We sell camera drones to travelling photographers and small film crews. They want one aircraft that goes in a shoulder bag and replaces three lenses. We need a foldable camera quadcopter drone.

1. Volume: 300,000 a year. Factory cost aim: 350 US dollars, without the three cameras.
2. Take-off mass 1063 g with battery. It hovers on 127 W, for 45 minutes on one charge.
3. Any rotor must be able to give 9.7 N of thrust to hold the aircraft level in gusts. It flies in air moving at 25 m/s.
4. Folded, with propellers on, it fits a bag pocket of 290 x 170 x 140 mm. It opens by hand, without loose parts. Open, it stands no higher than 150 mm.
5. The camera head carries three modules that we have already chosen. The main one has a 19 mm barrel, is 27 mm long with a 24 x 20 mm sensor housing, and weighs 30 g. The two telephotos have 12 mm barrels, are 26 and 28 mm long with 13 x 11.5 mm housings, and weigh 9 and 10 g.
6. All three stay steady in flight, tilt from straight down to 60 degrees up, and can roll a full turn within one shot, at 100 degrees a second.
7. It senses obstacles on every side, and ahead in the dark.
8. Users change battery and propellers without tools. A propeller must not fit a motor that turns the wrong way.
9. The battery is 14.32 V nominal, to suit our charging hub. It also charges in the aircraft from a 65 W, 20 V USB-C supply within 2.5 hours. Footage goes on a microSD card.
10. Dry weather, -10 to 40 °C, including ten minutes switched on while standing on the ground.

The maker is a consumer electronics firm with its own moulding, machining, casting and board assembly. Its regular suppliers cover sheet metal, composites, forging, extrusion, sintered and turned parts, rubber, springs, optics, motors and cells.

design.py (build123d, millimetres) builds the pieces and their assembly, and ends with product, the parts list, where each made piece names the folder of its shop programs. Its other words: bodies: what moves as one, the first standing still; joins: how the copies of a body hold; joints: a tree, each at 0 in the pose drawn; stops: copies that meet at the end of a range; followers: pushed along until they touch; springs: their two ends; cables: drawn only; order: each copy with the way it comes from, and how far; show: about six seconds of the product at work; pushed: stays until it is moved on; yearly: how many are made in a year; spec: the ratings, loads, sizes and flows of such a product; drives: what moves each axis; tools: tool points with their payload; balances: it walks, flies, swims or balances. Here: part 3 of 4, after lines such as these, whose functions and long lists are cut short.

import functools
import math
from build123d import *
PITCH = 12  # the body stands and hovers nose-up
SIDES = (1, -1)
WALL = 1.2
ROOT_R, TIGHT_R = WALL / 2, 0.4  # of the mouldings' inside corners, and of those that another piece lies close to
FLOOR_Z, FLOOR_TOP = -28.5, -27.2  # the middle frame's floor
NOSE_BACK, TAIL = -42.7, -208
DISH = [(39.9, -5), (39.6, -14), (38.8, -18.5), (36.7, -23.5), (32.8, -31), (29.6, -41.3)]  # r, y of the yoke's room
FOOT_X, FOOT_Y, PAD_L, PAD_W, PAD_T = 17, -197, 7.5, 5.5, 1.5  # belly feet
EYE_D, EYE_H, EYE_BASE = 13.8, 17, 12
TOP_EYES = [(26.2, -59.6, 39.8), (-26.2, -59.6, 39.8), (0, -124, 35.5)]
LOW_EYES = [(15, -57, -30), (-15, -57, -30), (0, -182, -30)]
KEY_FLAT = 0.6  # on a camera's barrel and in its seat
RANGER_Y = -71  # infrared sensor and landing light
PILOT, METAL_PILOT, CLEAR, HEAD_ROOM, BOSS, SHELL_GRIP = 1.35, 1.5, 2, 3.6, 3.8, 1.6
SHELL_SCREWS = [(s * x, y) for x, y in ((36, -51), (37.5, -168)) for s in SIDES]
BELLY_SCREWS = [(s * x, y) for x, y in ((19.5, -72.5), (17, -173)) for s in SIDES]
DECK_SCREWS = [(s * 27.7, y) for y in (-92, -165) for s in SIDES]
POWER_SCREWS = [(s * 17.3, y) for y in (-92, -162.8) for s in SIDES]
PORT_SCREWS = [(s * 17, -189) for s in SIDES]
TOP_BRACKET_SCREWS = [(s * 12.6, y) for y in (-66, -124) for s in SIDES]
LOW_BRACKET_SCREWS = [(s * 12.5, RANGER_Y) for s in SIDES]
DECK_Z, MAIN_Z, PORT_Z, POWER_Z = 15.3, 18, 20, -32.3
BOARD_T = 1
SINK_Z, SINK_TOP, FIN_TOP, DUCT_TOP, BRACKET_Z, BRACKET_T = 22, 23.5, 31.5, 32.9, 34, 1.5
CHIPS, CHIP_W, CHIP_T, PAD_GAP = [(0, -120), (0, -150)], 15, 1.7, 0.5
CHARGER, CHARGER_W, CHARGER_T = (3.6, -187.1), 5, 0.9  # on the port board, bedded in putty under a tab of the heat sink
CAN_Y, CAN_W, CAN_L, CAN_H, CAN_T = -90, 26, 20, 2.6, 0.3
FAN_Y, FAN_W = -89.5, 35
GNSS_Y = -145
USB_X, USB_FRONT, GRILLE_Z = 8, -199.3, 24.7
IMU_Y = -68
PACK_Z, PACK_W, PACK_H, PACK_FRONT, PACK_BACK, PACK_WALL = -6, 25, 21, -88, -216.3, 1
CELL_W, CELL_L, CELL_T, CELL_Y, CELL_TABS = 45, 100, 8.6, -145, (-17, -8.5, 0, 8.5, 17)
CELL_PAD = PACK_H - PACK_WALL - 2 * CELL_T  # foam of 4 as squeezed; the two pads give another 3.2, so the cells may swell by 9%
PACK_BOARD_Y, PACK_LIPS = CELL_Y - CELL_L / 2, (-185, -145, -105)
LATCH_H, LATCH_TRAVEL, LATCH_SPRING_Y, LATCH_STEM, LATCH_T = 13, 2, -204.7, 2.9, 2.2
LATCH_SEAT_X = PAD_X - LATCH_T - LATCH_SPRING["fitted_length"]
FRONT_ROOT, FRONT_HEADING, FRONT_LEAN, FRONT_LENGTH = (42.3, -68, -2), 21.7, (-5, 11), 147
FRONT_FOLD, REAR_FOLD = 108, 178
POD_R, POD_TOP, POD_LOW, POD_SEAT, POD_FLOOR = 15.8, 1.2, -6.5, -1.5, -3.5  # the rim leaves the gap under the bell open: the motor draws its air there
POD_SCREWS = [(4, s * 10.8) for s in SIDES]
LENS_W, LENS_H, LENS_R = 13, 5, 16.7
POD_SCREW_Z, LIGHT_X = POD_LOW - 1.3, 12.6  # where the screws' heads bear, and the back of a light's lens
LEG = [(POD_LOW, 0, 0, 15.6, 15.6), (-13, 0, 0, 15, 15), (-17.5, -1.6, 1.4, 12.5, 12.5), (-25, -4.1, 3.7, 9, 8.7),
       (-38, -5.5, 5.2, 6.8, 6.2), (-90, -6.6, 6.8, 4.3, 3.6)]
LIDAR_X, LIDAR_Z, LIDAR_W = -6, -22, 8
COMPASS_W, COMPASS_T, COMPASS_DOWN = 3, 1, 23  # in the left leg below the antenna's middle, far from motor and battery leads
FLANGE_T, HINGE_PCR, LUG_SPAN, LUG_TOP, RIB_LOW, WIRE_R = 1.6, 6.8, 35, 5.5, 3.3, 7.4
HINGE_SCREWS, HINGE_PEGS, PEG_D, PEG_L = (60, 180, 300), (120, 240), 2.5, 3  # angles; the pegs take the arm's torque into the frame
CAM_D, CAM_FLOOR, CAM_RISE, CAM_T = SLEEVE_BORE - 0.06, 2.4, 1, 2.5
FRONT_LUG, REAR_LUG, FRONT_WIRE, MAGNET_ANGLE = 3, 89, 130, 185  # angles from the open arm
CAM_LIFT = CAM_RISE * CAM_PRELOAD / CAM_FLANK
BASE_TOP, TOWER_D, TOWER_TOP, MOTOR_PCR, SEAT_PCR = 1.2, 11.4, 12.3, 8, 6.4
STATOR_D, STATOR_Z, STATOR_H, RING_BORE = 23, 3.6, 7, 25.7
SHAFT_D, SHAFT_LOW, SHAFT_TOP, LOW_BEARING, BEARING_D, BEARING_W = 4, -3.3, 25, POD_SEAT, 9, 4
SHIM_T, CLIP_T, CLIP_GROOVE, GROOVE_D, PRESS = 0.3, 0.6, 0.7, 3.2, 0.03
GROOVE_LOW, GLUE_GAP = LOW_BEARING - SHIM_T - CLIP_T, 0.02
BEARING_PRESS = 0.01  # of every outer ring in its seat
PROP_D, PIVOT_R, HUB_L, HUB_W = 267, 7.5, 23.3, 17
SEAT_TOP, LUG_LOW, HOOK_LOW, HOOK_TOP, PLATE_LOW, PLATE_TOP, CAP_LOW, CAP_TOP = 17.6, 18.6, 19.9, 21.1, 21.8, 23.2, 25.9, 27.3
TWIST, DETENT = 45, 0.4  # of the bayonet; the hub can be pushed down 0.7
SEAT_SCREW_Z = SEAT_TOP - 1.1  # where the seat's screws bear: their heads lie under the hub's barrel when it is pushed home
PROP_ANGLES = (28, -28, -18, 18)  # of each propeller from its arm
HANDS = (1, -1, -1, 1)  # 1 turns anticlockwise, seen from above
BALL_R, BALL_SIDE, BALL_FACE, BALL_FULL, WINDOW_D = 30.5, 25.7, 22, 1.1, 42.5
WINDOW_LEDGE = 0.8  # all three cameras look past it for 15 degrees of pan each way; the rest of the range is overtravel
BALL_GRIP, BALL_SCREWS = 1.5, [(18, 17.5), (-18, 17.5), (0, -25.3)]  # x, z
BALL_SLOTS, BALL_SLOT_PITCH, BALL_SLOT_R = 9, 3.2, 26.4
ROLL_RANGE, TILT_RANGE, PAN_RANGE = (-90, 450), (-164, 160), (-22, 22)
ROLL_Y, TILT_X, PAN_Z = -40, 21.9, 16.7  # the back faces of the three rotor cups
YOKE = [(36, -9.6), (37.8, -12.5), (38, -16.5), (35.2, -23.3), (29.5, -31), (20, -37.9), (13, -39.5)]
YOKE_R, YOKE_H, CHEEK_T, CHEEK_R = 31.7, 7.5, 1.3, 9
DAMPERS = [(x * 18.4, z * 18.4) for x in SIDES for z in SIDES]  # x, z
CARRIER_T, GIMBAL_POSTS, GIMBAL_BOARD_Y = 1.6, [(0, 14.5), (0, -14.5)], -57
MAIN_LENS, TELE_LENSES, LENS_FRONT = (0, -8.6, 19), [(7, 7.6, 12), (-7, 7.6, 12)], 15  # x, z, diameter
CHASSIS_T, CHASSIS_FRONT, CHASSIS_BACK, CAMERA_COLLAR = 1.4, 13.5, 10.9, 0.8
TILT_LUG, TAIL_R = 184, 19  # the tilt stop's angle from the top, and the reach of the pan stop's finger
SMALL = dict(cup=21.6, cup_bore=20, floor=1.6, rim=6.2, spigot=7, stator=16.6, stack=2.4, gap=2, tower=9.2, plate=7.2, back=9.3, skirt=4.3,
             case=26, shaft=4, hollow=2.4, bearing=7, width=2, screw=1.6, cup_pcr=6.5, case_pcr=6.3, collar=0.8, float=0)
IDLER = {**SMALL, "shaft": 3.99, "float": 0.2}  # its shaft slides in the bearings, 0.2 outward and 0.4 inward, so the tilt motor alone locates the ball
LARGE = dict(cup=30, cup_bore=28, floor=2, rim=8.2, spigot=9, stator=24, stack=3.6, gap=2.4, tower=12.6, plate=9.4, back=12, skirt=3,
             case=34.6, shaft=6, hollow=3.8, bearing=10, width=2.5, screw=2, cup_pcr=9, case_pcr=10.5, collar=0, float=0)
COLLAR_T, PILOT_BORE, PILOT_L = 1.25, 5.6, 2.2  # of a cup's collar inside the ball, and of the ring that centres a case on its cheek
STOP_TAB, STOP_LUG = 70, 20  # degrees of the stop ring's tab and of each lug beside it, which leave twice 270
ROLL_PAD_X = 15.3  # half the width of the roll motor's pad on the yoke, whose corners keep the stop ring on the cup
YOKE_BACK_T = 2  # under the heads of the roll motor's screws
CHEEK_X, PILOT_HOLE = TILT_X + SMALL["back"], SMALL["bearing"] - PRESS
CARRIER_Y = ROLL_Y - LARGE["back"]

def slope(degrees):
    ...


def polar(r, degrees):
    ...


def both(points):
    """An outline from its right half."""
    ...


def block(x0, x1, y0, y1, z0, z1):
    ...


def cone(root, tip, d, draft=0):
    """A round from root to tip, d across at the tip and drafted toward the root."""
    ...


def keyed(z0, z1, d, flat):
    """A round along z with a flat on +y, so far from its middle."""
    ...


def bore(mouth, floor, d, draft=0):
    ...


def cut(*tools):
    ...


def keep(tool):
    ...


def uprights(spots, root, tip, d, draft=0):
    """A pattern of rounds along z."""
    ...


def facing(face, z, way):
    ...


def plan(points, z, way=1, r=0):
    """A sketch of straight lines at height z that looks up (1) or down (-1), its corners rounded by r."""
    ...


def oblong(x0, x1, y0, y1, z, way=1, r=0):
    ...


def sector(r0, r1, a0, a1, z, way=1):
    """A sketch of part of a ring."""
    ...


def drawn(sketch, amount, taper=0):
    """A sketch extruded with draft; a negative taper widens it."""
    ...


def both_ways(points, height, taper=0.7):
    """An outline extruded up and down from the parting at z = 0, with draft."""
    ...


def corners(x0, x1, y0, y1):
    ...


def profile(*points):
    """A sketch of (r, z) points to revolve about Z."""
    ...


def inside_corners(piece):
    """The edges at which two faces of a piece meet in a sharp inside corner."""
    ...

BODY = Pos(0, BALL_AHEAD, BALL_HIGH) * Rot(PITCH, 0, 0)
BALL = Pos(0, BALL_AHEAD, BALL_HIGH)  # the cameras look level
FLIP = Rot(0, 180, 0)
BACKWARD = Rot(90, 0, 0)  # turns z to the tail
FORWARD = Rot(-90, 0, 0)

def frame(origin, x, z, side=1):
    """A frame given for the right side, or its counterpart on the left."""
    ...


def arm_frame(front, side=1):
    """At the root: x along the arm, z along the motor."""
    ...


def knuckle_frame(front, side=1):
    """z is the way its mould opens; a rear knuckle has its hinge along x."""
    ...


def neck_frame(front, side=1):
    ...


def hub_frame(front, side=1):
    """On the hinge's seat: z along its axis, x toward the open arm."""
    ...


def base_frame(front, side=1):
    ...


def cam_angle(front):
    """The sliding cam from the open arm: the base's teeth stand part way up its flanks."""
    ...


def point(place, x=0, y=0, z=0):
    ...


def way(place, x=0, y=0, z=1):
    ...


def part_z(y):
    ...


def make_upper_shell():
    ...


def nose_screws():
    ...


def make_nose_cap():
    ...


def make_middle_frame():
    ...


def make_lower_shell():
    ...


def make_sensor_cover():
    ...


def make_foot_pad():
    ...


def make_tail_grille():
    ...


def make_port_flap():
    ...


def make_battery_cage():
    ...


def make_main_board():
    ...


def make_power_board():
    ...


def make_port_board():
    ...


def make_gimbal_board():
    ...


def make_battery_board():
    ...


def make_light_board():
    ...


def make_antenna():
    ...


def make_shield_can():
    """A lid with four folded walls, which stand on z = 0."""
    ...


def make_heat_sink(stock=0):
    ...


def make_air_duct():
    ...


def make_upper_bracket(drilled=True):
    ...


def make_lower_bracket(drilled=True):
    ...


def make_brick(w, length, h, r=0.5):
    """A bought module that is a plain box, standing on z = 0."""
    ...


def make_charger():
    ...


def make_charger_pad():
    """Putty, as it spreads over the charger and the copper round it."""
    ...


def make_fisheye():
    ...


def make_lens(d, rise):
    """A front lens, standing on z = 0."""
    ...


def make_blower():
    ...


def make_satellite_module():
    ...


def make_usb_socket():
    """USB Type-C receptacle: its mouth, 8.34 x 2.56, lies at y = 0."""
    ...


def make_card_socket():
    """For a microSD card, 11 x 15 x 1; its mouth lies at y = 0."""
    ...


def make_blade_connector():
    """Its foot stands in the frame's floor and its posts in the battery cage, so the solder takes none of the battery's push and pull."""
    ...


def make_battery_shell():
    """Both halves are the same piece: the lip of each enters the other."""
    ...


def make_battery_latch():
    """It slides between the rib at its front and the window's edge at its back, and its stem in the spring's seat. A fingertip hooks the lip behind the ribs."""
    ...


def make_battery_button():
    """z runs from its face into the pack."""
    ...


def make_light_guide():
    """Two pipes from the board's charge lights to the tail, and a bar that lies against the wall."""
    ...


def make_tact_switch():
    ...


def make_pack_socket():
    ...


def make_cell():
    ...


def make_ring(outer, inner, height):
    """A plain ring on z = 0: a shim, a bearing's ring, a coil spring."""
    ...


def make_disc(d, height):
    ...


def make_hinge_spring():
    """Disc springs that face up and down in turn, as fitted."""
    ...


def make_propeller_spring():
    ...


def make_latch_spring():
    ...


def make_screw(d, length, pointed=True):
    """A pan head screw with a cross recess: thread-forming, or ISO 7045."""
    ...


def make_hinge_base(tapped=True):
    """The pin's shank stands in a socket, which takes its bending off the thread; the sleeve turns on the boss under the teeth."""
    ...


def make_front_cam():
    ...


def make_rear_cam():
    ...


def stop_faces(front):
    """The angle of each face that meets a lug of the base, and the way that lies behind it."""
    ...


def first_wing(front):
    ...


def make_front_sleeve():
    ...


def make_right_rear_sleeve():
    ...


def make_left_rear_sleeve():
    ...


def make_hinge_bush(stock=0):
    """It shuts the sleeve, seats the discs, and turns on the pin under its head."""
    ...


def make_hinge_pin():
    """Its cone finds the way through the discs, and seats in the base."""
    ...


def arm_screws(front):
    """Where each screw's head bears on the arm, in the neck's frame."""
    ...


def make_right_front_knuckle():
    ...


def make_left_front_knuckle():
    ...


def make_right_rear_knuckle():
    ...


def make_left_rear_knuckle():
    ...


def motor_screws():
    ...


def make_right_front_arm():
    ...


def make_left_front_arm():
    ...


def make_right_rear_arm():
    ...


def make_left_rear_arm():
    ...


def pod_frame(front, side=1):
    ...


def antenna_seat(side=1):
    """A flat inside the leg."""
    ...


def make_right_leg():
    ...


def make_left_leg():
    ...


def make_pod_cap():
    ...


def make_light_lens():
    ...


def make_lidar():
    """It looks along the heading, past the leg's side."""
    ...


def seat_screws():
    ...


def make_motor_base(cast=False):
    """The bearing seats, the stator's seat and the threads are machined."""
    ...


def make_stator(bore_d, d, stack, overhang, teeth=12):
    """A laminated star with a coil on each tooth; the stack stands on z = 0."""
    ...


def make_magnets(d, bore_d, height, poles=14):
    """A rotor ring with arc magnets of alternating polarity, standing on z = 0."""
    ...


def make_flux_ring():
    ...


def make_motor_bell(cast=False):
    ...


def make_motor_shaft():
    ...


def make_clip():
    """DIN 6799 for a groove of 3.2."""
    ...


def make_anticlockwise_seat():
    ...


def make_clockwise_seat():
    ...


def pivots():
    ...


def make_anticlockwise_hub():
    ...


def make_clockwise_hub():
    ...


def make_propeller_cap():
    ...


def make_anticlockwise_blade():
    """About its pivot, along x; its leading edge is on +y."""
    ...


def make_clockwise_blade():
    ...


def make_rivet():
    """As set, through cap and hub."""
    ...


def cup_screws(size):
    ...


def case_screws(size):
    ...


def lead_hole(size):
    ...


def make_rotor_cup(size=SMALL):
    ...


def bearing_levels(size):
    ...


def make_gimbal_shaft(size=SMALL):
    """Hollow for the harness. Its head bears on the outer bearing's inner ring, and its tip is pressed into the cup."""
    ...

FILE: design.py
def make_motor_case(size=SMALL, cast=False):
    r, skirt, back, plate, gap, width = size["case"] / 2, size["skirt"], size["back"], size["plate"], size["gap"], size["width"]
    inner, tower, seat = size["cup"] / 2 + 0.3, size["tower"] / 2, (size["bearing"] - BEARING_PRESS) / 2
    with BuildPart() as case:
        revolve(profile((0, gap), (tower - 0.1, gap), (tower, plate), (inner, plate), (inner + 0.15, skirt), (r, skirt), (r - 0.05, skirt + 2),
                        (r - 0.7, skirt + 2.4), (r - 0.9, back - 0.5), (r - 1.4, back), (0, back)), Axis.Z)
        if size is SMALL:  # the tilt stop, and the key of the pan motor
            add(drawn(sector(r - 0.5, r + 2.3, TILT_LUG - 12, TILT_LUG + 12, skirt), 2))
        cut(*uprights([lead_hole(size)], plate - 1, back + 1, 2.6, -2))  # the stator's leads
        if cast:
            bore((0, 0, back + 1), (0, 0, gap - 1), 2 * seat - 2.2, 2)
        else:
            low, high = gap + width, bearing_levels(size)[1]
            revolve(profile((0, gap), (seat + 0.2, gap), (seat, gap + 0.2), (seat, low), (seat - 0.45, low), (seat - 0.45, high), (seat, high), (seat, back - 0.3),
                            (seat + 0.3, back), (0, back)), Axis.Z, mode=Mode.SUBTRACT)
            cut(*uprights(case_screws(size), plate - 1, back + 1, size["screw"]))
    return case.part


def make_idler_shaft():
    return make_gimbal_shaft(IDLER)


def make_roll_cup():
    return make_rotor_cup(LARGE)


def make_roll_shaft():
    return make_gimbal_shaft(LARGE)


def make_roll_case(cast=False):
    return make_motor_case(LARGE, cast)


def make_gimbal_stator(size):
    return make_stator(size["tower"] + 0.04, size["stator"], size["stack"], 0.7)


def make_gimbal_magnets(size):
    return make_magnets(size["cup_bore"] - 0.04, size["stator"] + 0.6, size["stack"] + 1.2)


def make_bearing_ring(bore_d, d, width, outer):
    """The outer ring with the balls and their cage, or the inner ring."""
    split = bore_d + (d - bore_d) * 0.32
    return make_ring(d, split + 0.4, width) if outer else make_ring(split, bore_d, width)


def make_stop_ring():
    r = LARGE["cup"] / 2
    with BuildPart() as ring:
        add(make_ring(2 * r + 3, 2 * r + 0.3, 2.4))
        extrude(sector(r + 1, 20.6, -STOP_TAB / 2, STOP_TAB / 2, 0), 2.4)
    return ring.part


def yoke_outline(z, outer, inner, way=1, hollow=False):
    """The yoke's plan at height z, set in from its outside and its inside."""
    curve = [Vector(x, y, z) for x, y in YOKE]
    curve = [p - Vector(p.X, p.Y + 5, 0).normalized() * outer for p in curve[2 * hollow:]]
    curve += [Vector(0, YOKE[-1][1] - 0.2 + outer, z)]
    front = (-14.4 if hollow else YOKE[0][1]) - inner
    curve[0] = Vector(curve[0].X, front, z)
    r = YOKE_R + inner
    shoulder, cheek, flank = -13.3 - inner, CHEEK_X + 0.3 + inner, BALL_SIDE + 1.7 + inner
    notch = [] if hollow else [Vector(cheek, front, z), Vector(cheek, shoulder, z), Vector(flank, shoulder, z)]
    bends = [curve[0], *notch, Vector(math.sqrt(r * r - front * front), front, z) if hollow else Vector(flank, -math.sqrt(r * r - flank * flank), z)]
    left = lambda points: [Vector(-p.X, p.Y, z) for p in points]
    edges = [Edge.make_spline(curve + left(curve[-2::-1])), Edge.make_three_point_arc(bends[-1], (0, -r, z), left(bends)[-1])]
    edges += [Edge.make_line(p, q) for line in (bends, left(bends)) for p, q in zip(line, line[1:])]
    return facing(Face(Wire(edges)), 0, way)


def yoke_channel(gap=0, top=YOKE_H - 1.4):
    return Solid.make_loft([yoke_outline(z, 2.1 + gap + lean, 1.4 + gap + lean, hollow=True).outer_wire()
                            for z, lean in ((-YOKE_H - 0.5 * (not gap), 0), (top, (top + YOKE_H) * slope(1.5)))], ruled=True)


def cheek_frame(side):
    """A tilt drive's frame: z outward from the back of its cup, x up."""
    return frame((TILT_X, 0, 0), (0, 0, 1), (1, 0, 0), side)


def cheek_holes():
    """Each hole that is drilled in the yoke's cheeks and elbows: its mouth, its way in, its size and its depth."""
    holes = []
    for side in SIDES:
        outer = SMALL["back"] + CHEEK_T
        holes += [(point(cheek_frame(side), x, y, outer), Vector(-side, 0, 0), d, CHEEK_T + 0.6) for x, y, d in [(*p, 1.8) for p in [*case_screws(SMALL), lead_hole(SMALL)]] + [(0, 0, PILOT_HOLE)]]
        holes.append((Vector(side * 34, YOKE[0][1], 0), Vector(0, -1, 0), 2.4, 8))
    return holes


def yoke_cheek(side, cast):
    """The face that bears on the motor case is milled."""
    with BuildPart() as cheek:
        with BuildSketch(Plane.YZ.offset(side * (CHEEK_X - cast))):
            Circle(CHEEK_R)
            Polygon((0, 6.2), (-11, 6.5), (-11, -6.5), (0, -6.2), align=None)
        extrude(amount=side * 3)
        keep(both_ways(corners(side * (CHEEK_X - 0.45), side * (CHEEK_X + CHEEK_T + 0.04), -20, 20), CHEEK_R + 1))
    return cheek.part


@functools.cache
def make_yoke(cast=False):
    with BuildPart() as yoke:
        loft([yoke_outline(z, outer, inner) for z, outer, inner in ((-YOKE_H, 1, 0.25), (-5, 0.15, 0.15), (0, 0, 0), (4.5, 0.15, 0.15), (YOKE_H, 1.6, 0.25))], ruled=True)
        cut(yoke_channel())
        add([yoke_cheek(side, cast) for side in SIDES])
        add([both_ways(corners(-ROLL_PAD_X, ROLL_PAD_X, ROLL_Y - 0.4, ROLL_Y + 1.7), YOKE_H - 1.7),  # the roll motor's pad
             block(-18.2, -16.8, ROLL_Y - 2.6, ROLL_Y + 2.2, -2.95, 2.95)])  # pushes the stop ring
        if not cast:
            cut(block(-ROLL_PAD_X - 1, ROLL_PAD_X + 1, ROLL_Y - 1, ROLL_Y, -9, 9), *(cone(mouth - inward, mouth + inward * depth, d) for mouth, inward, d, depth in cheek_holes()),
                *(cone((x, ROLL_Y - 1, z), (x, ROLL_Y + 4, z), d) for x, z, d in [(0, 0, LARGE["spigot"]), *((*p, 2.2) for p in cup_screws(LARGE))]),
                *(cone((x, -28, z), (x, ROLL_Y + YOKE_BACK_T, z), 4.4) for x, z in cup_screws(LARGE)))
    return yoke.part


def make_yoke_lid():
    with BuildPart() as lid:
        add(yoke_channel(0.05, -YOKE_H + WALL))
    return lid.part


def make_yoke_cover():
    """Over a cheek's screws and the harness; z runs outward from the motor case, and the yoke's elbow lies toward -y."""
    with BuildPart() as cover:
        revolve(profile((CHEEK_R + 0.05, 0), (11.6, 0), (11.2, 1.2), (8.8, 3.8), (0, 3.8), (0, 2.8), (8.1, 2.8), (CHEEK_R + 0.05, 1.6)), Axis.Z)
        with BuildPart():  # the arm that runs on from the yoke's elbow
            loft([Face(Wire.make_polygon([(x, y, z) for x, z in both([(YOKE_H + 0.2, 0), (YOKE_H + 0.1, high - 1), (YOKE_H - 1.5, high)])])) for y, high in ((3, 3.6), (YOKE[0][1], 4.8))])
            revolve(profile((0, -1), (CHEEK_R + 0.05, -1), (CHEEK_R + 0.05, 1.6), (8.1, 2.8), (0, 2.8)), Axis.Z, mode=Mode.SUBTRACT)
        cut(block(-15, 15, -15, YOKE[0][1] + 0.1, -1, 5), block(-6.6, 6.6, -15, -4, -1, 2.8))
    return cover.part


def make_gimbal_carrier(drilled=True):
    """z runs to the tail from the roll motor's back."""
    with BuildPart() as carrier:
        with BuildSketch():
            Circle(LARGE["case"] / 2 - 0.3)
            for turn in (45, 135):
                SlotCenterToCenter(2 * math.hypot(*DAMPERS[0]), 8.4, rotation=turn)
            with Locations((17.5, 0)):
                Rectangle(6, 6.4)
        extrude(amount=CARRIER_T)
        add([drawn(sector(18.7, 20.5, -STOP_LUG / 2, STOP_LUG / 2, 0, -1), LARGE["back"] - 0.4, 0.6),  # holds the stop ring
             *uprights(GIMBAL_POSTS, CARRIER_T, CARRIER_Y - GIMBAL_BOARD_Y, BOSS, 2)])
        cut(*uprights(DAMPERS, -1, 3, 4), *uprights([(0, 0)], -1, 3, 8), *uprights([lead_hole(LARGE)], -1, 3, 3))
        if drilled:
            cut(*uprights(case_screws(LARGE), -1, 3, 2.2), *uprights(GIMBAL_POSTS, 6, -1, METAL_PILOT))
    return carrier.part


def make_damper():
    """z runs from the nose cap's dish to the carrier."""
    near, far = DISH[-1][1] - NOSE_BACK, DISH[-1][1] - CARRIER_Y
    with BuildPart() as damper:
        with BuildSketch(Plane.XZ):
            with BuildLine():
                Polyline((3.1, far), (2, far), (2, far + CARRIER_T), (2.9, far + CARRIER_T), (1.7, far + CARRIER_T + 1.4), (0, far + CARRIER_T + 1.4),
                         (0, -1.2), (1.7, -1.2), (2.9, 0), (2, 0), (2, near), (3.1, near))
                ThreePointArc((3.1, near), (4, (near + far) / 2), (3.1, far))
            make_face()
        revolve(axis=Axis.Z)
    return damper.part


def ball_half(way, wall=0):
    """The front (1) or rear (-1) half of the ball, or the room a wall inside it."""
    r, start, side = BALL_R - wall, -0.5 * bool(wall), BALL_SIDE - 2 * wall
    end = BALL_FACE - 1.8 * wall if way > 0 else r
    arc = [(math.sqrt(r * r - z * z) + BALL_FULL * (way > 0) * (z / end) ** 2, 0, z) for z in (start, end / 2, end)]
    ends = [arc[-1], *([(0, 0, end)] if way > 0 else []), (0, 0, start), arc[0]]
    with BuildPart() as half:
        revolve((FORWARD if way > 0 else BACKWARD) * Face(Wire([Edge.make_three_point_arc(*arc), *(Edge.make_line(a, b) for a, b in zip(ends, ends[1:]))])), Axis.Y)
        keep(drawn(FORWARD * oblong(-side, side, -40, 40, -way, way), 35, 0.6))
    return half.part


def ball_shell(way):
    """Between them the two halves hold the tilt cups and the pan motor."""
    saddle = PAN_Z + SMALL["skirt"]
    with BuildPart() as room:
        add(ball_half(way, WALL))
        cut(drawn(FORWARD * oblong(-25, 25, -saddle - 1.6, -saddle - 0.3, -way, way), 25, -0.6),
            *(cone((x, way * 25, z), (x, -way, z), BOSS if way > 0 else HEAD_ROOM + 2.2, 0.6) for x, z in BALL_SCREWS))
    with BuildPart() as shell:
        add(ball_half(way))
        cut(room.part, cone((-30, 0, 0), (30, 0, 0), SMALL["cup"] + 0.1),
            cone((0, 0, saddle - 1), (0, 0, saddle + 2.5), SMALL["case"] + 0.1), block(0, SMALL["case"] / 2 + 2.5, -3.3, 3.3, saddle - 1, saddle + 2.5),
            block(0, SMALL["case"] / 2 + 4.2, -1.2, 1.2, saddle - 0.3, saddle + 2.2))  # the pan motor's leads
    return shell.part


def make_ball_front():
    with BuildPart() as shell:
        add(ball_shell(1))
        cut(cone((0, BALL_FACE + 1, 0), (0, BALL_FACE - 1, 0), WINDOW_D + 0.1), cone((0, BALL_FACE, 0), (0, 19, 0), WINDOW_D - 2 * WINDOW_LEDGE),
            *(cone((x, -1, z), (x, 5, z), PILOT) for x, z in BALL_SCREWS))
    return shell.part


def ball_slots(gap=0):
    places = [(k - (BALL_SLOTS - 1) / 2) * BALL_SLOT_PITCH for k in range(BALL_SLOTS)]
    tops = [math.sqrt(BALL_SLOT_R ** 2 - x * x) for x in places]
    return [drawn(BACKWARD * oblong(x - 0.9 - gap, x + 0.9 + gap, min(top - 5, 19.8) - gap, top + gap, 13.6 - gap, 1, 0.5), 14, -0.6) for x, top in zip(places, tops)]


def make_ball_rear():
    stop = Vector(1.5, -TAIL_R).rotate(Axis.Z, PAN_RANGE[1]).X
    with BuildPart() as ribs:  # the pan stops
        add([drawn(FORWARD * oblong(side * (stop + 0.03), side * (stop + 1.2), -PAN_Z - 1, -PAN_Z + 2.1, -15.5, -1), 13, -0.6) for side in SIDES])
        keep(ball_half(-1, WALL / 2))
    with BuildPart() as shell:
        add(ball_shell(-1))
        fillet(inside_corners(shell.part).filter_by_position(Axis.Z, -BALL_R, PAN_Z + SMALL["skirt"]), TIGHT_R)  # along the flats and round the posts
        add([ribs.part, block(BALL_SIDE - 0.5, BALL_SIDE + 1.3, -2.85, 0, 13.6, 15.3)])  # the tilt stop
        cut(*ball_slots(), *(cone((x, -30, z), (x, -BALL_GRIP, z), HEAD_ROOM, 0.6) for x, z in BALL_SCREWS), *(cone((x, -3, z), (x, 1, z), CLEAR) for x, z in BALL_SCREWS))
    return shell.part


def make_camera_chassis(cast=False):
    """The face that bears on the pan motor is milled."""
    under, back = PAN_Z - CHASSIS_T, CHASSIS_BACK
    top = [(-TAIL_R, PAN_Z + 0.3), (back + 1, PAN_Z + 0.8)] if cast else [(-TAIL_R, PAN_Z), (back + 1, PAN_Z)]
    with BuildPart() as roof:
        extrude(plan(both([(10, back + 1), (8.4, -4), (5, -9.5), (1.8, -13), (1.5, -TAIL_R)]), under - 1), 4)
        extrude(Plane.YZ * plan([*top, *((y, under - y * slope(0.7)) for y in (back + 1, -TAIL_R))], -12), 24, mode=Mode.INTERSECT)
    with BuildPart() as chassis:
        with BuildSketch(Plane.XZ.offset(-CHASSIS_FRONT)):
            Circle(19.8)
            with Locations((0, top[1][1] - 20)):
                Rectangle(34, 40, mode=Mode.INTERSECT)
        extrude(amount=CHASSIS_FRONT - back)
        add(roof.part)
        cut(*(Pos(x, 14, z) * BACKWARD * keyed(0, 4, d + 0.1, d / 2 - KEY_FLAT + 0.05) for x, z, d in (MAIN_LENS, *TELE_LENSES)))
        if not cast:
            cut(*uprights([(0, 0)], under - 1, PAN_Z + 1, SMALL["spigot"]), *uprights(cup_screws(SMALL), under - 1, PAN_Z + 1, 1.8))
    return chassis.part


def make_camera(d, length, w, h):
    """A lens barrel on its sensor's box; z runs from the lens's front backward. Its collar is bonded flat on the chassis, and so aims it."""
    with BuildPart() as camera:
        r, collar = d / 2, LENS_FRONT - CHASSIS_BACK
        revolve(profile((0, 1), (r * 0.25, 1.15), (r * 0.5, 1.7), (r * 0.6, 2.2), (r - 1.2, 0.8), (r - 1.2, 0), (r - 0.3, 0), (r, 0.3), (r, collar),
                        (r + CAMERA_COLLAR, collar), (r + CAMERA_COLLAR, collar + 1.5), (r, collar + 1.5), (r, length), (0, length)), Axis.Z)
        cut(block(-r, r, r - KEY_FLAT, r + 1, -1, collar), block(-r, r, r + 0.1, r + 1, 0, length))
        extrude(oblong(-w / 2, w / 2, -h / 2, h / 2, length - 8, 1, 1), 8)
    return camera.part


# ======================================================================================== Places

CORNERS = [(front, side) for front in (True, False) for side in SIDES]
HINGES = [BODY * hub_frame(*corner) for corner in CORNERS]
BASES = [BODY * base_frame(*corner) for corner in CORNERS]
PODS = [BODY * pod_frame(*corner) for corner in CORNERS]
ROTORS = [pod * Rot(0, 0, angle) for pod, angle in zip(PODS, PROP_ANGLES)]
BLADE_ROOTS = [rotor * Rot(0, 0, turn) * Pos(PIVOT_R, 0, (PLATE_TOP + CAP_LOW) / 2) for rotor in ROTORS for turn in (0, 180)]
CAMS = [hinge * Pos(0, 0, CAM_FLOOR + CAM_LIFT) * Rot(0, 0, side * cam_angle(front)) for hinge, (front, side) in zip(HINGES, CORNERS)]
EYES = [BODY * Pos(*eye) for eye in TOP_EYES] + [BODY * Pos(*eye) * FLIP for eye in LOW_EYES]
ROLL = BODY * Pos(0, ROLL_Y, 0) * BACKWARD
CASES = [*(BODY * cheek_frame(side) for side in SIDES), BALL * Pos(0, 0, PAN_Z) * Rot(0, 0, -TILT_LUG)]  # tilt motor, idler, pan motor
CUPS = [*(BALL * cheek_frame(side) for side in SIDES), BALL * Pos(0, 0, PAN_Z)]
PACK = BODY * Pos(0, 0, PACK_Z)
HALVES = [PACK, PACK * FLIP]
LATCH_SEAT = Pos(LATCH_SEAT_X, LATCH_SPRING_Y, 0) * Rot(0, 90, 0)
PACK_BOARD = PACK * Pos(0, PACK_BOARD_Y, 0) * BACKWARD
GIMBAL_BOARD = BODY * Pos(0, GIMBAL_BOARD_Y, 0) * BACKWARD
HALL = Rot(0, 0, MAGNET_ANGLE) * Pos(WIRE_R, 0, 0) * Rot(0, 0, 90)


def on_floor(place, *rows):
    """Where a foot's middle line, through two of its points, meets its pad."""
    a, b = (point(place, *row) for row in rows)
    foot = a + (b - a) * ((PAD_T - a.Z) / (b.Z - a.Z))
    return foot.X, foot.Y, 0


def bearing_places(drive, size):
    return [drive * Pos(0, 0, z) for z in bearing_levels(size)]


def hall_place(case, size):
    return case * Rot(0, 0, 60) * Pos(size["cup_bore"] / 2 - 0.7, 0, size["plate"]) * Rot(0, 0, 90) * FLIP


FEET = [Pos(*on_floor(pod, *((x, side * y, z) for z, x, y, *_ in LEG[-2:]))) * Rot(0, 0, side * FRONT_HEADING) for pod, side in zip(PODS, SIDES)]
FEET += [Pos(*on_floor(BODY, (side * FOOT_X, FOOT_Y + 2, -31), (side * FOOT_X, FOOT_Y - 0.3, -56))) * Rot(0, 0, 90) for side in SIDES]
FRONT_SLEEVES = [hinge * Rot(0, 0, side * face) for hinge, side, (face, _) in zip(HINGES, SIDES, stop_faces(True))]  # one piece serves both sides
COMPASS = PODS[1] * antenna_seat(-1) * Pos(0, -COMPASS_DOWN, 0)
ANTENNAS = [pod * antenna_seat(side) for pod, side in zip(PODS, SIDES)]
ANTENNAS += [BODY * Pos(side * (PACK_W + 1.4), -128, DECK_Z) * Rot(0, side * 90.7, 0) * Pos(side * 5, 0, 0) for side in SIDES]
ANTENNAS += [BODY * Pos(side * 17.5, -158, DUCT_TOP) for side in SIDES]

if __name__ == "__main__":
    forming = {length: make_screw(1.7, length) for length in (5, 6, 12)}
    m1_6x3, m2x4, m2x5 = (make_screw(d, length, False) for d, length in ((1.6, 3), (2, 4), (2, 5)))
    foot_pad, antenna, fisheye, fisheye_lens = make_foot_pad(), make_antenna(), make_fisheye(), make_lens(11.4, 2.4)
    processor, thermal_pad = (make_brick(CHIP_W, CHIP_W, high) for high in (CHIP_T, PAD_GAP))
    cell_pad, light_guide = make_brick(CELL_W - 7, CELL_L - 8, CELL_PAD), make_light_guide()
    cell, pack_shell, latch, latch_spring = make_cell(), make_battery_shell(), make_battery_latch(), make_latch_spring()
    hinge_base, front_cam, rear_cam, hinge_spring, hinge_pin = make_hinge_base(), make_front_cam(), make_rear_cam(), make_hinge_spring(), make_hinge_pin()
    front_sleeve, hinge_bush, pilot_ring = make_front_sleeve(), make_hinge_bush(), make_ring(SMALL["bearing"], PILOT_BORE, PILOT_L)
    pod_cap, light_lens, light_board = make_pod_cap(), make_light_lens(), make_light_board()
    motor_base, bell, flux_ring, shaft, clip = make_motor_base(), make_motor_bell(), make_flux_ring(), make_motor_shaft(), make_clip()
    stator, magnets = make_stator(TOWER_D, STATOR_D, STATOR_H, 1.5), make_magnets(RING_BORE - 0.04, STATOR_D + 0.5, STATOR_H + 0.6)
    inner_ring, outer_ring = (make_bearing_ring(SHAFT_D, BEARING_D, BEARING_W, outer) for outer in (False, True))
    shim = make_ring(5.6, SHAFT_D + 0.05, SHIM_T)
    seats = {1: make_anticlockwise_seat(), -1: make_clockwise_seat()}
    blades = {1: make_anticlockwise_blade(), -1: make_clockwise_blade()}
    hubs = {1: make_anticlockwise_hub(), -1: make_clockwise_hub()}
    hub_cap, hub_spring, rivet = make_propeller_cap(), make_propeller_spring(), make_rivet()
    cup, gimbal_shaft, case, cover, damper = make_rotor_cup(), make_gimbal_shaft(), make_motor_case(), make_yoke_cover(), make_damper()
    gimbal_stator, gimbal_magnets, angle_sensor = make_gimbal_stator(SMALL), make_gimbal_magnets(SMALL), make_brick(5, 1.8, 0.7, 0.2)
    small_inner, small_outer, roll_inner, roll_outer = (make_bearing_ring(s["shaft"], s["bearing"], s["width"], outer) for s in (SMALL, LARGE) for outer in (False, True))
    small_shim, roll_shim = (make_ring(s["shaft"] + 1, s["shaft"] + 0.05, s["gap"] - s["floor"]) for s in (SMALL, LARGE))
    bearing_heights = (LOW_BEARING, TOWER_TOP - BEARING_W)

    assembly = Compound(children=[
        BODY * make_middle_frame(),  # Middle frame-1
        BODY * make_upper_shell(),  # Upper shell-1
        BODY * make_lower_shell(),  # Lower shell-1
        BODY * make_nose_cap(),  # Nose cap-1
        BODY * make_tail_grille(),  # Tail grille-1
        BODY * make_port_flap(),  # Port flap-1
        BODY * make_sensor_cover(),  # Sensor cover-1
        *[place * foot_pad for place in FEET],  # Foot pad
        *[BODY * Pos(x, y, part_z(y) - SHELL_GRIP) * FLIP * forming[6] for x, y in SHELL_SCREWS],  # Shell screw
        *[BODY * Pos(x, y, POWER_Z - WALL) * FLIP * forming[5] for x, y in BELLY_SCREWS],  # Belly screw
        *[BODY * Pos(x, NOSE_BACK + WALL, z) * FORWARD * forming[5] for x, z in nose_screws()],  # Nose screw

        BODY * make_battery_cage(),  # Battery cage-1
        BODY * Pos(0, 0, MAIN_Z) * make_main_board(),  # Main board-1
        BODY * Pos(0, CAN_Y, MAIN_Z + BOARD_T) * make_shield_can(),  # Shield can-1
        *[BODY * Pos(x, y, MAIN_Z + BOARD_T) * processor for x, y in CHIPS],  # Processor
        *[BODY * Pos(x, y, MAIN_Z + BOARD_T + CHIP_T) * thermal_pad for x, y in CHIPS],  # Thermal pad
        BODY * make_heat_sink(),  # Heat sink-1
        *[BODY * Pos(x, y, SINK_TOP) * forming[12] for x, y in DECK_SCREWS],  # Deck screw
        BODY * Pos(0, FAN_Y, SINK_TOP) * make_blower(),  # Blower-1
        BODY * make_air_duct(),  # Air duct-1
        BODY * Pos(0, 0, PORT_Z) * make_port_board(),  # Port board-1
        BODY * Pos(USB_X, USB_FRONT, PORT_Z + BOARD_T) * make_usb_socket(),  # USB socket-1
        BODY * Pos(-USB_X, USB_FRONT, PORT_Z + BOARD_T) * make_card_socket(),  # Card socket-1
        BODY * Pos(*CHARGER, PORT_Z + BOARD_T) * make_charger(),  # Charger-1
        BODY * Pos(*CHARGER, PORT_Z + BOARD_T) * make_charger_pad(),  # Charger thermal pad-1
        *[BODY * Pos(x, y, PORT_Z + BOARD_T) * forming[5] for x, y in PORT_SCREWS],  # Port screw
        BODY * Pos(0, 0, POWER_Z) * FLIP * make_power_board(),  # Power board-1
        BODY * make_blade_connector(),  # Blade connector-1
        *[BODY * Pos(x, y, POWER_Z - BOARD_T) * FLIP * forming[5] for x, y in POWER_SCREWS],  # Power screw
        BODY * make_upper_bracket(),  # Upper bracket-1
        BODY * make_lower_bracket(),  # Lower bracket-1
        *[BODY * Pos(x, y, BRACKET_Z + BRACKET_T) * forming[5] for x, y in TOP_BRACKET_SCREWS],  # Upper bracket screw
        *[BODY * Pos(x, y, FLOOR_Z - BRACKET_T) * FLIP * forming[5] for x, y in LOW_BRACKET_SCREWS],  # Lower bracket screw
        *[place * fisheye for place in EYES],  # Fisheye camera
        *[place * Pos(0, 0, EYE_H - 2.4) * fisheye_lens for place in EYES],  # Fisheye lens
        BODY * Pos(0, RANGER_Y, FLOOR_Z - BRACKET_T) * FLIP * make_brick(16, 7, 7.5),  # Range finder-1
        BODY * Pos(0, GNSS_Y, BRACKET_Z + BRACKET_T) * make_satellite_module(),  # Satellite module-1
        BODY * Pos(0, IMU_Y, FLOOR_TOP) * make_brick(14, 12, 2),  # Damping pad-1
        BODY * Pos(0, IMU_Y, FLOOR_TOP + 2) * make_brick(14, 12, 6, 1.5),  # Inertial module-1
        *[place * antenna for place in ANTENNAS],  # Antenna

        *[place * pack_shell for place in HALVES],  # Battery shell
        *[PACK * Pos(0, CELL_Y, (k - 1.5) * CELL_T) * cell for k in range(4)],  # Cell
        *[place * Pos(0, CELL_Y, 2 * CELL_T) * cell_pad for place in HALVES],  # Cell pad
        PACK * Pos(0, CELL_Y + CELL_L / 2, 0) * FORWARD * make_brick(36, 30, 0.8),  # Cell guard-1
        PACK_BOARD * make_battery_board(),  # Battery board-1
        PACK * make_pack_socket(),  # Battery socket-1
        PACK_BOARD * Pos(0, 0, BOARD_T) * make_tact_switch(),  # Button switch-1
        PACK_BOARD * Pos(0, 0, BOARD_T + 1.1) * make_disc(2.4, 1.5),  # Switch plunger-1
        PACK * Pos(0, PACK_BACK, 0) * FORWARD * make_battery_button(),  # Battery button-1
        *[place * light_guide for place in HALVES],  # Light guide
        *[place * latch for place in HALVES],  # Battery latch
        *[place * LATCH_SEAT * latch_spring for place in HALVES],  # Latch spring

        *[place * hinge_base for place in BASES],  # Hinge base
        *[place * Pos(*polar(HINGE_PCR, a), FLANGE_T) * forming[6] for place in BASES for a in HINGE_SCREWS],  # Hinge screw
        *[place * front_cam for place in CAMS[:2]],  # Front cam
        *[place * rear_cam for place in CAMS[2:]],  # Rear cam
        *[place * Pos(0, 0, CAM_T) * hinge_spring for place in CAMS],  # Hinge spring
        *[place * front_sleeve for place in FRONT_SLEEVES],  # Front sleeve
        HINGES[2] * Rot(0, 0, first_wing(False)) * make_right_rear_sleeve(),  # Right rear sleeve-1
        HINGES[3] * Rot(0, 0, -first_wing(False)) * make_left_rear_sleeve(),  # Left rear sleeve-1
        *[place * hinge_bush for place in HINGES],  # Hinge bush
        *[place * hinge_pin for place in HINGES],  # Hinge pin
        HINGES[2] * HALL * Pos(0, 0, FLANGE_T) * make_brick(2.9, 1.6, 1.1, 0.1),  # Hall switch-1
        HINGES[2] * HALL * Pos(0, 0, LUG_TOP - 2) * make_disc(2, 2),  # Arm magnet-1
        BODY * knuckle_frame(True, 1) * make_right_front_knuckle(),  # Right front knuckle-1
        BODY * knuckle_frame(True, -1) * make_left_front_knuckle(),  # Left front knuckle-1
        BODY * knuckle_frame(False, 1) * make_right_rear_knuckle(),  # Right rear knuckle-1
        BODY * knuckle_frame(False, -1) * make_left_rear_knuckle(),  # Left rear knuckle-1
        BODY * arm_frame(True, 1) * make_right_front_arm(),  # Right front arm-1
        BODY * arm_frame(True, -1) * make_left_front_arm(),  # Left front arm-1
        BODY * arm_frame(False, 1) * make_right_rear_arm(),  # Right rear arm-1
        BODY * arm_frame(False, -1) * make_left_rear_arm(),  # Left rear arm-1

        *[BODY * neck_frame(front, side) * Pos(x, side * y, z) * FLIP * forming[6] for front, side in CORNERS for x, y, z in arm_screws(front)],  # Arm screw
        PODS[0] * make_right_leg(),  # Right leg-1
        PODS[1] * make_left_leg(),  # Left leg-1
        PODS[0] * Pos(LIDAR_X, 0, LIDAR_Z) * make_lidar(),  # Lidar-1
        COMPASS * make_brick(COMPASS_W, COMPASS_W, COMPASS_T, 0.2),  # Compass-1
        *[pod * pod_cap for pod in PODS[2:]],  # Pod cap
        *[pod * Pos(x, y, POD_SCREW_Z) * FLIP * forming[5] for pod in PODS for x, y in POD_SCREWS],  # Pod screw
        *[pod * light_lens for pod in PODS],  # Light lens
        *[pod * Pos(LIGHT_X - 0.8, 0, POD_LOW - LENS_H / 2) * Rot(0, 90, 90) * light_board for pod in PODS],  # Light board

        *[pod * motor_base for pod in PODS],  # Motor base
        *[pod * Pos(x, y, POD_FLOOR) * FLIP * m2x5 for pod in PODS for x, y in motor_screws()],  # Motor screw
        *[pod * Pos(0, 0, STATOR_Z) * stator for pod in PODS],  # Motor stator
        *[pod * Pos(0, 0, z) * outer_ring for pod in PODS for z in bearing_heights],  # Motor bearing outer ring
        *[rotor * Pos(0, 0, z) * inner_ring for rotor in ROTORS for z in bearing_heights],  # Motor bearing inner ring
        *[rotor * Pos(0, 0, z) * shim for rotor in ROTORS for z in (LOW_BEARING - SHIM_T, TOWER_TOP)],  # Motor shim
        *[rotor * Pos(0, 0, GROOVE_LOW) * clip for rotor in ROTORS],  # Shaft clip
        *[rotor * shaft for rotor in ROTORS],  # Motor shaft
        *[rotor * bell for rotor in ROTORS],  # Motor bell
        *[rotor * flux_ring for rotor in ROTORS],  # Flux ring
        *[rotor * Pos(0, 0, STATOR_Z - 0.3) * magnets for rotor in ROTORS],  # Motor magnets
        *[rotor * seats[1] for rotor, hand in zip(ROTORS, HANDS) if hand > 0],  # Anticlockwise seat
        *[rotor * seats[-1] for rotor, hand in zip(ROTORS, HANDS) if hand < 0],  # Clockwise seat
        *[rotor * Pos(x, y, SEAT_SCREW_Z) * m1_6x3 for rotor in ROTORS for x, y in seat_screws()],  # Seat screw
        *[rotor * Pos(0, 0, SEAT_TOP) * hub_spring for rotor in ROTORS],  # Propeller spring
        *[rotor * hubs[1] for rotor, hand in zip(ROTORS, HANDS) if hand > 0],  # Anticlockwise hub
        *[rotor * hubs[-1] for rotor, hand in zip(ROTORS, HANDS) if hand < 0],  # Clockwise hub
        *[rotor * hub_cap for rotor in ROTORS],  # Propeller cap
        *[rotor * Pos(x, y, CAP_TOP) * rivet for rotor in ROTORS for x, y in pivots()],  # Blade rivet
        *[root * blades[1] for k, root in enumerate(BLADE_ROOTS) if HANDS[k // 2] > 0],  # Anticlockwise blade
        *[root * blades[-1] for k, root in enumerate(BLADE_ROOTS) if HANDS[k // 2] < 0],  # Clockwise blade

        *[BODY * Pos(x, DISH[-1][1], z) * BACKWARD * damper for x, z in DAMPERS],  # Damper
        ROLL * Pos(0, 0, LARGE["back"]) * make_gimbal_carrier(),  # Gimbal carrier-1
        *[ROLL * Pos(x, y, LARGE["back"] + CARRIER_T) * m2x4 for x, y in case_screws(LARGE)],  # Carrier screw
        GIMBAL_BOARD * make_gimbal_board(),  # Gimbal board-1
        *[GIMBAL_BOARD * Pos(x, y, BOARD_T) * forming[5] for x, y in GIMBAL_POSTS],  # Gimbal board screw
        ROLL * make_roll_case(),  # Roll case-1
        ROLL * Pos(0, 0, LARGE["gap"] + 1) * make_gimbal_stator(LARGE),  # Roll stator-1
        ROLL * Pos(0, 0, LARGE["gap"] + 0.4) * make_gimbal_magnets(LARGE),  # Roll magnets-1
        ROLL * make_roll_cup(),  # Roll cup-1
        ROLL * make_roll_shaft(),  # Roll shaft-1
        ROLL * Pos(0, 0, LARGE["floor"]) * roll_shim,  # Roll shim-1
        *[place * roll_outer for place in bearing_places(ROLL, LARGE)],  # Roll bearing outer ring
        *[place * roll_inner for place in bearing_places(ROLL, LARGE)],  # Roll bearing inner ring
        ROLL * Pos(0, 0, 0.3) * Rot(0, 0, (STOP_TAB + STOP_LUG) / 2) * make_stop_ring(),  # Stop ring-1
        BODY * make_yoke(),  # Yoke-1
        BODY * make_yoke_lid(),  # Yoke lid-1
        *[BODY * Pos(x, ROLL_Y + YOKE_BACK_T, z) * FORWARD * m2x4 for x, z in cup_screws(LARGE)],  # Yoke screw
        *[BODY * Pos(side * CHEEK_X, 0, 0) * Rot(0, side * 90, 0) * cover for side in SIDES],  # Yoke cover
        *[place * Pos(x, y, SMALL["back"] + CHEEK_T) * m1_6x3 for place in CASES[:2] for x, y in case_screws(SMALL)],  # Cheek screw
        *[place * case for place in CASES],  # Motor case
        *[place * Pos(0, 0, SMALL["gap"] + 1) * gimbal_stator for place in CASES[::2]],  # Gimbal stator
        *[place * Pos(0, 0, SMALL["gap"] + 0.4) * gimbal_magnets for place in CUPS[::2]],  # Gimbal magnets
        *[hall_place(*drive) * angle_sensor for drive in ((CASES[0], SMALL), (CASES[2], SMALL), (ROLL, LARGE))],  # Angle sensor
        *[place * cup for place in CUPS],  # Rotor cup
        *[place * gimbal_shaft for place in CUPS[::2]],  # Gimbal shaft
        CUPS[1] * make_idler_shaft(),  # Idler shaft-1
        *[place * Pos(0, 0, SMALL["floor"]) * small_shim for place in CUPS[::2]],  # Gimbal shim
        *[place * Pos(0, 0, SMALL["back"] + CHEEK_T - PILOT_L) * pilot_ring for place in CASES[:2]],  # Pilot ring
        *[place * small_outer for drive in CASES for place in bearing_places(drive, SMALL)],  # Gimbal bearing outer ring
        *[place * small_inner for drive in CUPS for place in bearing_places(drive, SMALL)],  # Gimbal bearing inner ring
        BALL * make_ball_front(),  # Ball front-1
        BALL * make_ball_rear(),  # Ball rear-1
        *[BALL * Pos(x, -BALL_GRIP, z) * BACKWARD * forming[6] for x, z in BALL_SCREWS],  # Ball screw
        BALL * Pos(0, BALL_FACE - 1, 0) * FORWARD * make_disc(WINDOW_D, 1),  # Window-1
        BALL * make_camera_chassis(),  # Camera chassis-1
        *[CUPS[2] * Pos(x, y, -CHASSIS_T) * FLIP * m1_6x3 for x, y in cup_screws(SMALL)],  # Chassis screw
        BALL * Pos(MAIN_LENS[0], LENS_FRONT, MAIN_LENS[1]) * BACKWARD * make_camera(MAIN_LENS[2], 27, 24, 20),  # Main camera-1
        BALL * Pos(TELE_LENSES[0][0], LENS_FRONT, TELE_LENSES[0][1]) * BACKWARD * make_camera(TELE_LENSES[0][2], 26, 13, 11.5),  # Medium tele camera-1
        BALL * Pos(TELE_LENSES[1][0], LENS_FRONT, TELE_LENSES[1][1]) * BACKWARD * make_camera(TELE_LENSES[1][2], 28, 13, 11.5),  # Tele camera-1
    ])


# ======================================================================================== Product

GREY, BLACK, DARK = "#7f8287 plastic", "#232325 plastic", "#2c2c2e paint"
ARM_NAMES = ["Right front", "Left front", "Right rear", "Left rear"]
CORNER_NAMES = [name.lower() for name in ARM_NAMES]
TILT_NOW = -PITCH  # the ball as drawn, from the body
BLADE_RANGE, BLADE_FOLD, ROTOR_STOWED = (-120, 116), 90, (82, 96)


def xyz(v):
    return [round(c, 4) for c in v]


def one(*names):
    return [f"{name}-1" for name in names]


def nth(name, k, count=1):
    """The k-th set of so many copies, counted from 0."""
    return [f"{name}-{k * count + n + 1}" for n in range(count)]


def each(k, *names):
    return [f"{name}-{k + 1}" for name in names]


def handed(kind, k, count=1):
    return nth(f"{'Anticlockwise' if HANDS[k] > 0 else 'Clockwise'} {kind}", k // 2, count)


def cam(k):
    return ["Front cam-1", "Front cam-2", "Rear cam-1", "Rear cam-2"][k]


def sleeve(k):
    return ["Front sleeve-1", "Front sleeve-2", "Right rear sleeve-1", "Left rear sleeve-1"][k]


def under_pod(k):
    return ["Right leg-1", "Left leg-1", "Pod cap-1", "Pod cap-2"][k]


def made(material, finish, *names, **more):
    return {name: {"folder": name.lower().replace(" ", "_"), "material": material, "finish": finish, **more} for name in names}


def standard(size, *names):
    return {name: {"bought": size} for name in names}


def unit(what, material, finish, grams):
    return {"bought": what, "material": material, "finish": finish, "grams": grams}


def thread(male, d, pitch, z0, z1):
    return [{"male": male, "d": d, "pitch": pitch, "from": [0, 0, z0], "to": [0, 0, z1]}]


def joint(name, kind, on, moves, place, axis=(0, 0, 1), **more):
    return {"name": name, "type": kind, "on": on, "moves": moves, "at": xyz(place.position), "axis": xyz(way(place, *axis)), **more}


def put(copies, place, axis=(0, 0, 1), travel=40, **more):
    return {"put": [copies] if isinstance(copies, str) else copies, "from": xyz(way(place, *axis)), "travel": travel, **more}


def along(copy, place, *moves):
    return {"put": [copy], "path": [xyz(point(place, *move) - place.position) for move in moves]}


def group(name, first, *steps):
    return {"group": name, "steps": [{"put": [first]}, *steps]}


UP, DOWN, AHEAD, ASTERN = (0, 0, 1), (0, 0, -1), (0, 1, 0), (0, -1, 0)

# ---- The three gimbal motors and the idler: case, cup, shaft, shims, outer rings, inner rings, what is glued into the case and into the cup
DRIVES = {name: (*each(k, "Motor case", "Rotor cup"), shaft, each(k // 2, "Gimbal shim") * (k != 1), nth("Gimbal bearing outer ring", k, 2), nth("Gimbal bearing inner ring", k, 2),
                 each(k // 2, "Angle sensor", "Gimbal stator") * (k != 1), each(k // 2, "Gimbal magnets") * (k != 1))
          for k, (name, shaft) in enumerate((("tilt", "Gimbal shaft-1"), ("idler", "Idler shaft-1"), ("pan", "Gimbal shaft-2")))}
DRIVES["roll"] = (*one("Roll case", "Roll cup", "Roll shaft"), one("Roll shim"), nth("Roll bearing outer ring", 0, 2), nth("Roll bearing inner ring", 0, 2),
                  ["Angle sensor-3", "Roll stator-1"], one("Roll magnets"))


def stator_side(name):
    case, _, _, _, outer, _, coils, _ = DRIVES[name]
    return [case, *outer, *coils]


def rotor_side(name):
    _, cup, shaft, shims, _, inner, _, magnets = DRIVES[name]
    return [cup, shaft, *shims, *inner, *magnets]


def drive_joins(name):
    case, cup, shaft, _, outer, inner, coils, magnets = DRIVES[name]
    return [[shaft, cup, "press"], *([copy, case, "press"] for copy in outer), *([copy, shaft, "press"] for copy in inner if name != "idler"),
            *([copy, case, "glue"] for copy in coils), *([copy, cup, "glue"] for copy in magnets)]


def drive_steps(name, place):
    """The shaft is pressed into the outer bearing while an anvil still reaches its inner ring; the other bearing follows, against the shaft's head."""
    case, cup, shaft, shims, outer, inner, coils, magnets = DRIVES[name]
    bell = [group(f"{name} rotor", cup, put(magnets, place)), put(f"@{name} rotor", place, DOWN)] if magnets else [put(cup, place, DOWN)]
    return group(f"{name} drive", case, *(put(copy, place, DOWN) for copy in coils), put([outer[1], inner[1]], place), put(shaft, place),
                 put([outer[0], inner[0]], place, DOWN), *(put(shim, place, DOWN) for shim in shims), *bell)


# ---- Each corner
def corner_bodies(k):
    name, front = CORNER_NAMES[k], CORNERS[k][0]
    extras = [each(k, "Antenna", "Foot pad") + one("Lidar"), each(k, "Antenna", "Foot pad") + one("Compass"), one("Arm magnet"), []][k]
    return {f"{name} arm": [*one(f"{ARM_NAMES[k]} knuckle", f"{ARM_NAMES[k]} arm"), under_pod(k), *nth("Arm screw", k, 2), *nth("Pod screw", k, 2), *nth("Motor screw", k, 3),
                            *each(k, "Light lens", "Light board", "Motor base", "Motor stator", "Hinge spring", "Hinge bush"), sleeve(k), *nth("Motor bearing outer ring", k, 2), *extras],
            f"{name} cam": [cam(k)],
            f"{name} rotor": [*each(k, "Motor bell", "Motor shaft", "Flux ring", "Motor magnets", "Shaft clip", "Propeller spring", "Propeller cap"),
                              *handed("seat", k), *handed("hub", k), *(copy for piece in ("Motor bearing inner ring", "Motor shim", "Seat screw", "Blade rivet") for copy in nth(piece, k, 2))],
            **{f"{name} blade {n + 1}": [copy] for n, copy in enumerate(handed("blade", k, 2))}}


def corner_joins(k):
    base, stator, bell, shaft, ring, magnets, clip, lens, light = each(k, "Motor base", "Motor stator", "Motor bell", "Motor shaft", "Flux ring", "Motor magnets",
                                                                       "Shaft clip", "Light lens", "Light board")
    return [[stator, base, "glue"], [ring, bell, "glue"], [magnets, ring, "glue"], [shaft, bell, "press"], [clip, shaft, "snap"],
            *([copy, base, "press"] for copy in nth("Motor bearing outer ring", k, 2)), *([copy, shaft, "press"] for copy in nth("Motor bearing inner ring", k, 2)),
            *([copy, plate, "stake"] for copy in nth("Blade rivet", k, 2) for plate in each(k, "Propeller cap") + handed("hub", k)), [lens, under_pod(k), "glue"], [light, lens, "glue"],
            [*each(k, "Propeller spring"), bell, "press"], [*each(k, "Hinge bush"), sleeve(k), "press"], [sleeve(k), f"{ARM_NAMES[k]} knuckle-1", "press"]]


def stowed(k):
    """Rotor and blades as they lie when the arm folds."""
    name, side = CORNER_NAMES[k], CORNERS[k][1]
    return {f"{name} rotor": side * ROTOR_STOWED[k // 2] - PROP_ANGLES[k], f"{name} blade 1": side * HANDS[k] * BLADE_FOLD, f"{name} blade 2": -side * HANDS[k] * BLADE_FOLD}


def corner_joints(k):
    name, (front, side) = CORNER_NAMES[k], CORNERS[k]
    return [joint(f"{name} fold", "hinge", "frame", f"{name} arm", HINGES[k], (0, 0, -side if front else side), range=[0, FRONT_FOLD if front else REAR_FOLD],
                  holds_by=[cam(k), *each(k, "Hinge base")], lifted=True, after={**stowed(k + 2), f"{CORNER_NAMES[k + 2]} fold": REAR_FOLD, **stowed(k)} if front else stowed(k)),
            joint(f"{name} cam", "slide", f"{name} arm", f"{name} cam", CAMS[k], range=[-CAM_LIFT, CAM_RISE - CAM_LIFT]),
            joint(f"{name} rotor", "hinge", f"{name} arm", f"{name} rotor", ROTORS[k] * Pos(0, 0, STATOR_Z)),
            *(joint(f"{name} blade {n + 1}", "hinge", f"{name} rotor", f"{name} blade {n + 1}", BLADE_ROOTS[2 * k + n], (0, 0, HANDS[k]), range=list(BLADE_RANGE), holds_by="load") for n in range(2))]


def arm_steps(k):
    """An arm with its motor and its leg or cap is built aside, and then hinged to the frame."""
    name, (front, side), pod, hinge = CORNER_NAMES[k], CORNERS[k], PODS[k], HINGES[k]
    outer, inner, shims = (nth(piece, k, 2) for piece in ("Motor bearing outer ring", "Motor bearing inner ring", "Motor shim"))
    inside = [put(copy, pod * antenna_seat(side), (0, -side, 0), 90) for copy in one("Compass") * (k == 1) + each(k, "Antenna")] + [put(each(k, "Foot pad"), BALL, DOWN)]
    return [group(f"{name} bell", *each(k, "Motor bell"), put(each(k, "Motor shaft"), pod, DOWN), put(each(k, "Flux ring"), pod, DOWN), put(each(k, "Motor magnets"), pod, DOWN),
                  put(handed("seat", k), pod), put(nth("Seat screw", k, 2), pod)),
            group(f"{name} motor", *each(k, "Motor base"), put(each(k, "Motor stator"), pod), put([outer[1], inner[1]], pod), put(shims[1], pod),
                  put(f"@{name} bell", pod),  # the lower bearing is still out, so an anvil backs the upper one's inner ring through the tower
                  put([outer[0], inner[0]], pod, DOWN), put(shims[0], pod, DOWN), put(each(k, "Shaft clip"), ROTORS[k], (-1, 0, 0), 20)),
            group(f"{name} light", *each(k, "Light lens"), put(each(k, "Light board"), pod, (-1, 0, 0))),
            group(f"{name} foot", under_pod(k), *inside * front, *([put("Lidar-1", pod, AHEAD)] if k == 0 else []), put(f"@{name} light", pod)),
            group(f"{name} cartridge", sleeve(k), put(cam(k), hinge), put(each(k, "Hinge spring"), hinge), put(each(k, "Hinge bush"), hinge)),
            group(f"{name} arm", f"{ARM_NAMES[k]} arm-1", put(f"{ARM_NAMES[k]} knuckle-1", BODY * arm_frame(front, side), (-1, 0, 0), 60),
                  put(nth("Arm screw", k, 2), BODY * neck_frame(front, side), DOWN), put(f"@{name} motor", pod), put(nth("Motor screw", k, 3), pod, DOWN),
                  put(f"@{name} foot", pod, DOWN), put(nth("Pod screw", k, 2), pod, DOWN, 100), *([put("Arm magnet-1", hinge, DOWN)] if k == 2 else []),
                  put(f"@{name} cartridge", hinge, DOWN)),
            put(each(k, "Hinge base"), hinge), put(nth("Hinge screw", k, 3), hinge), *([put("Hall switch-1", hinge)] if k == 2 else []),
            along(f"@{name} arm", hinge, (0, 0, LUG_TOP), (30, -30 * side, 0)) if front else put(f"@{name} arm", hinge, UP, 60),
            put(each(k, "Hinge pin"), hinge)]


def propeller_steps(k):
    """A propeller goes on, and comes off, with a push and a twist; in use it is one body with its rotor."""
    name, rotor = CORNER_NAMES[k], ROTORS[k]
    return [group(f"{name} propeller", *handed("hub", k), put(handed("blade", k, 2), rotor), put(each(k, "Propeller cap"), rotor), put(nth("Blade rivet", k, 2), rotor)),
            put(each(k, "Propeller spring"), rotor),
            put(f"@{name} propeller", rotor, turn={"at": xyz(rotor.position), "axis": xyz(way(rotor)), "angle": HANDS[k] * TWIST})]


def spin(turns):
    return {f"{name} rotor": hand * 360 * turns for name, hand in zip(CORNER_NAMES, HANDS)}


AIRCRAFT_STEPS = [
    *(step for k in range(4) for step in arm_steps(k)),
    group("power board", "Power board-1", put("Blade connector-1", BODY)),
    put("@power board", BODY, DOWN, 70), put(nth("Power screw", 0, 4), BODY, DOWN),
    put("Lower bracket-1", BODY, DOWN), put(nth("Lower bracket screw", 0, 2), BODY, DOWN), put("Range finder-1", BODY, DOWN),
    *(put(each(k, "Fisheye camera", "Fisheye lens"), BODY, DOWN) for k in (3, 4, 5)),
    group("belly", "Lower shell-1", put("Sensor cover-1", BODY, DOWN), put(nth("Foot pad", 1, 2), BALL, DOWN)),
    put("@belly", BODY, DOWN), put(nth("Belly screw", 0, 4), BODY, DOWN),
    put("Damping pad-1", BODY, UP, 70), put("Inertial module-1", BODY, UP, 70),
    group("port board", "Port board-1", put(one("USB socket", "Card socket", "Charger"), BODY)),
    group("cage", "Battery cage-1", put("Antenna-3", BODY, (1, 0, 0)), put("Antenna-4", BODY, (-1, 0, 0)), put("@port board", BODY), put(nth("Port screw", 0, 2), BODY)),
    group("main board", "Main board-1", put(["Shield can-1", *nth("Processor", 0, 2)], BODY)),
    group("cooler", "Heat sink-1", put([*nth("Thermal pad", 0, 2), "Charger thermal pad-1"], BODY, DOWN), put("Blower-1", BODY), put("Air duct-1", BODY), put(nth("Antenna", 2, 2), BODY)),
    put("@cage", BODY), put("@main board", BODY),  # the leads of all that is fitted so far are plugged in here
    put("@cooler", BODY), put(nth("Deck screw", 0, 4), BODY),
    put("Upper bracket-1", BODY), put(nth("Upper bracket screw", 0, 4), BODY), put("Satellite module-1", BODY),
    *(put(each(k, "Fisheye camera", "Fisheye lens"), BODY) for k in (0, 1, 2)),

    *(drive_steps(name, place) for name, place in zip(DRIVES, (*CASES, ROLL))),
    group("cameras", "Camera chassis-1", put("@pan drive", BALL), put(nth("Chassis screw", 0, 2), BALL, DOWN),
          *(put(copy, BALL, ASTERN) for copy in one("Medium tele camera", "Tele camera", "Main camera"))),
    group("ball", "Ball front-1", put("Window-1", BALL, AHEAD), put("@cameras", BALL, ASTERN, 60), put("@tilt drive", BALL, ASTERN), put("@idler drive", BALL, ASTERN),
          put("Ball rear-1", BALL, ASTERN), put(nth("Ball screw", 0, 3), BALL, ASTERN)),
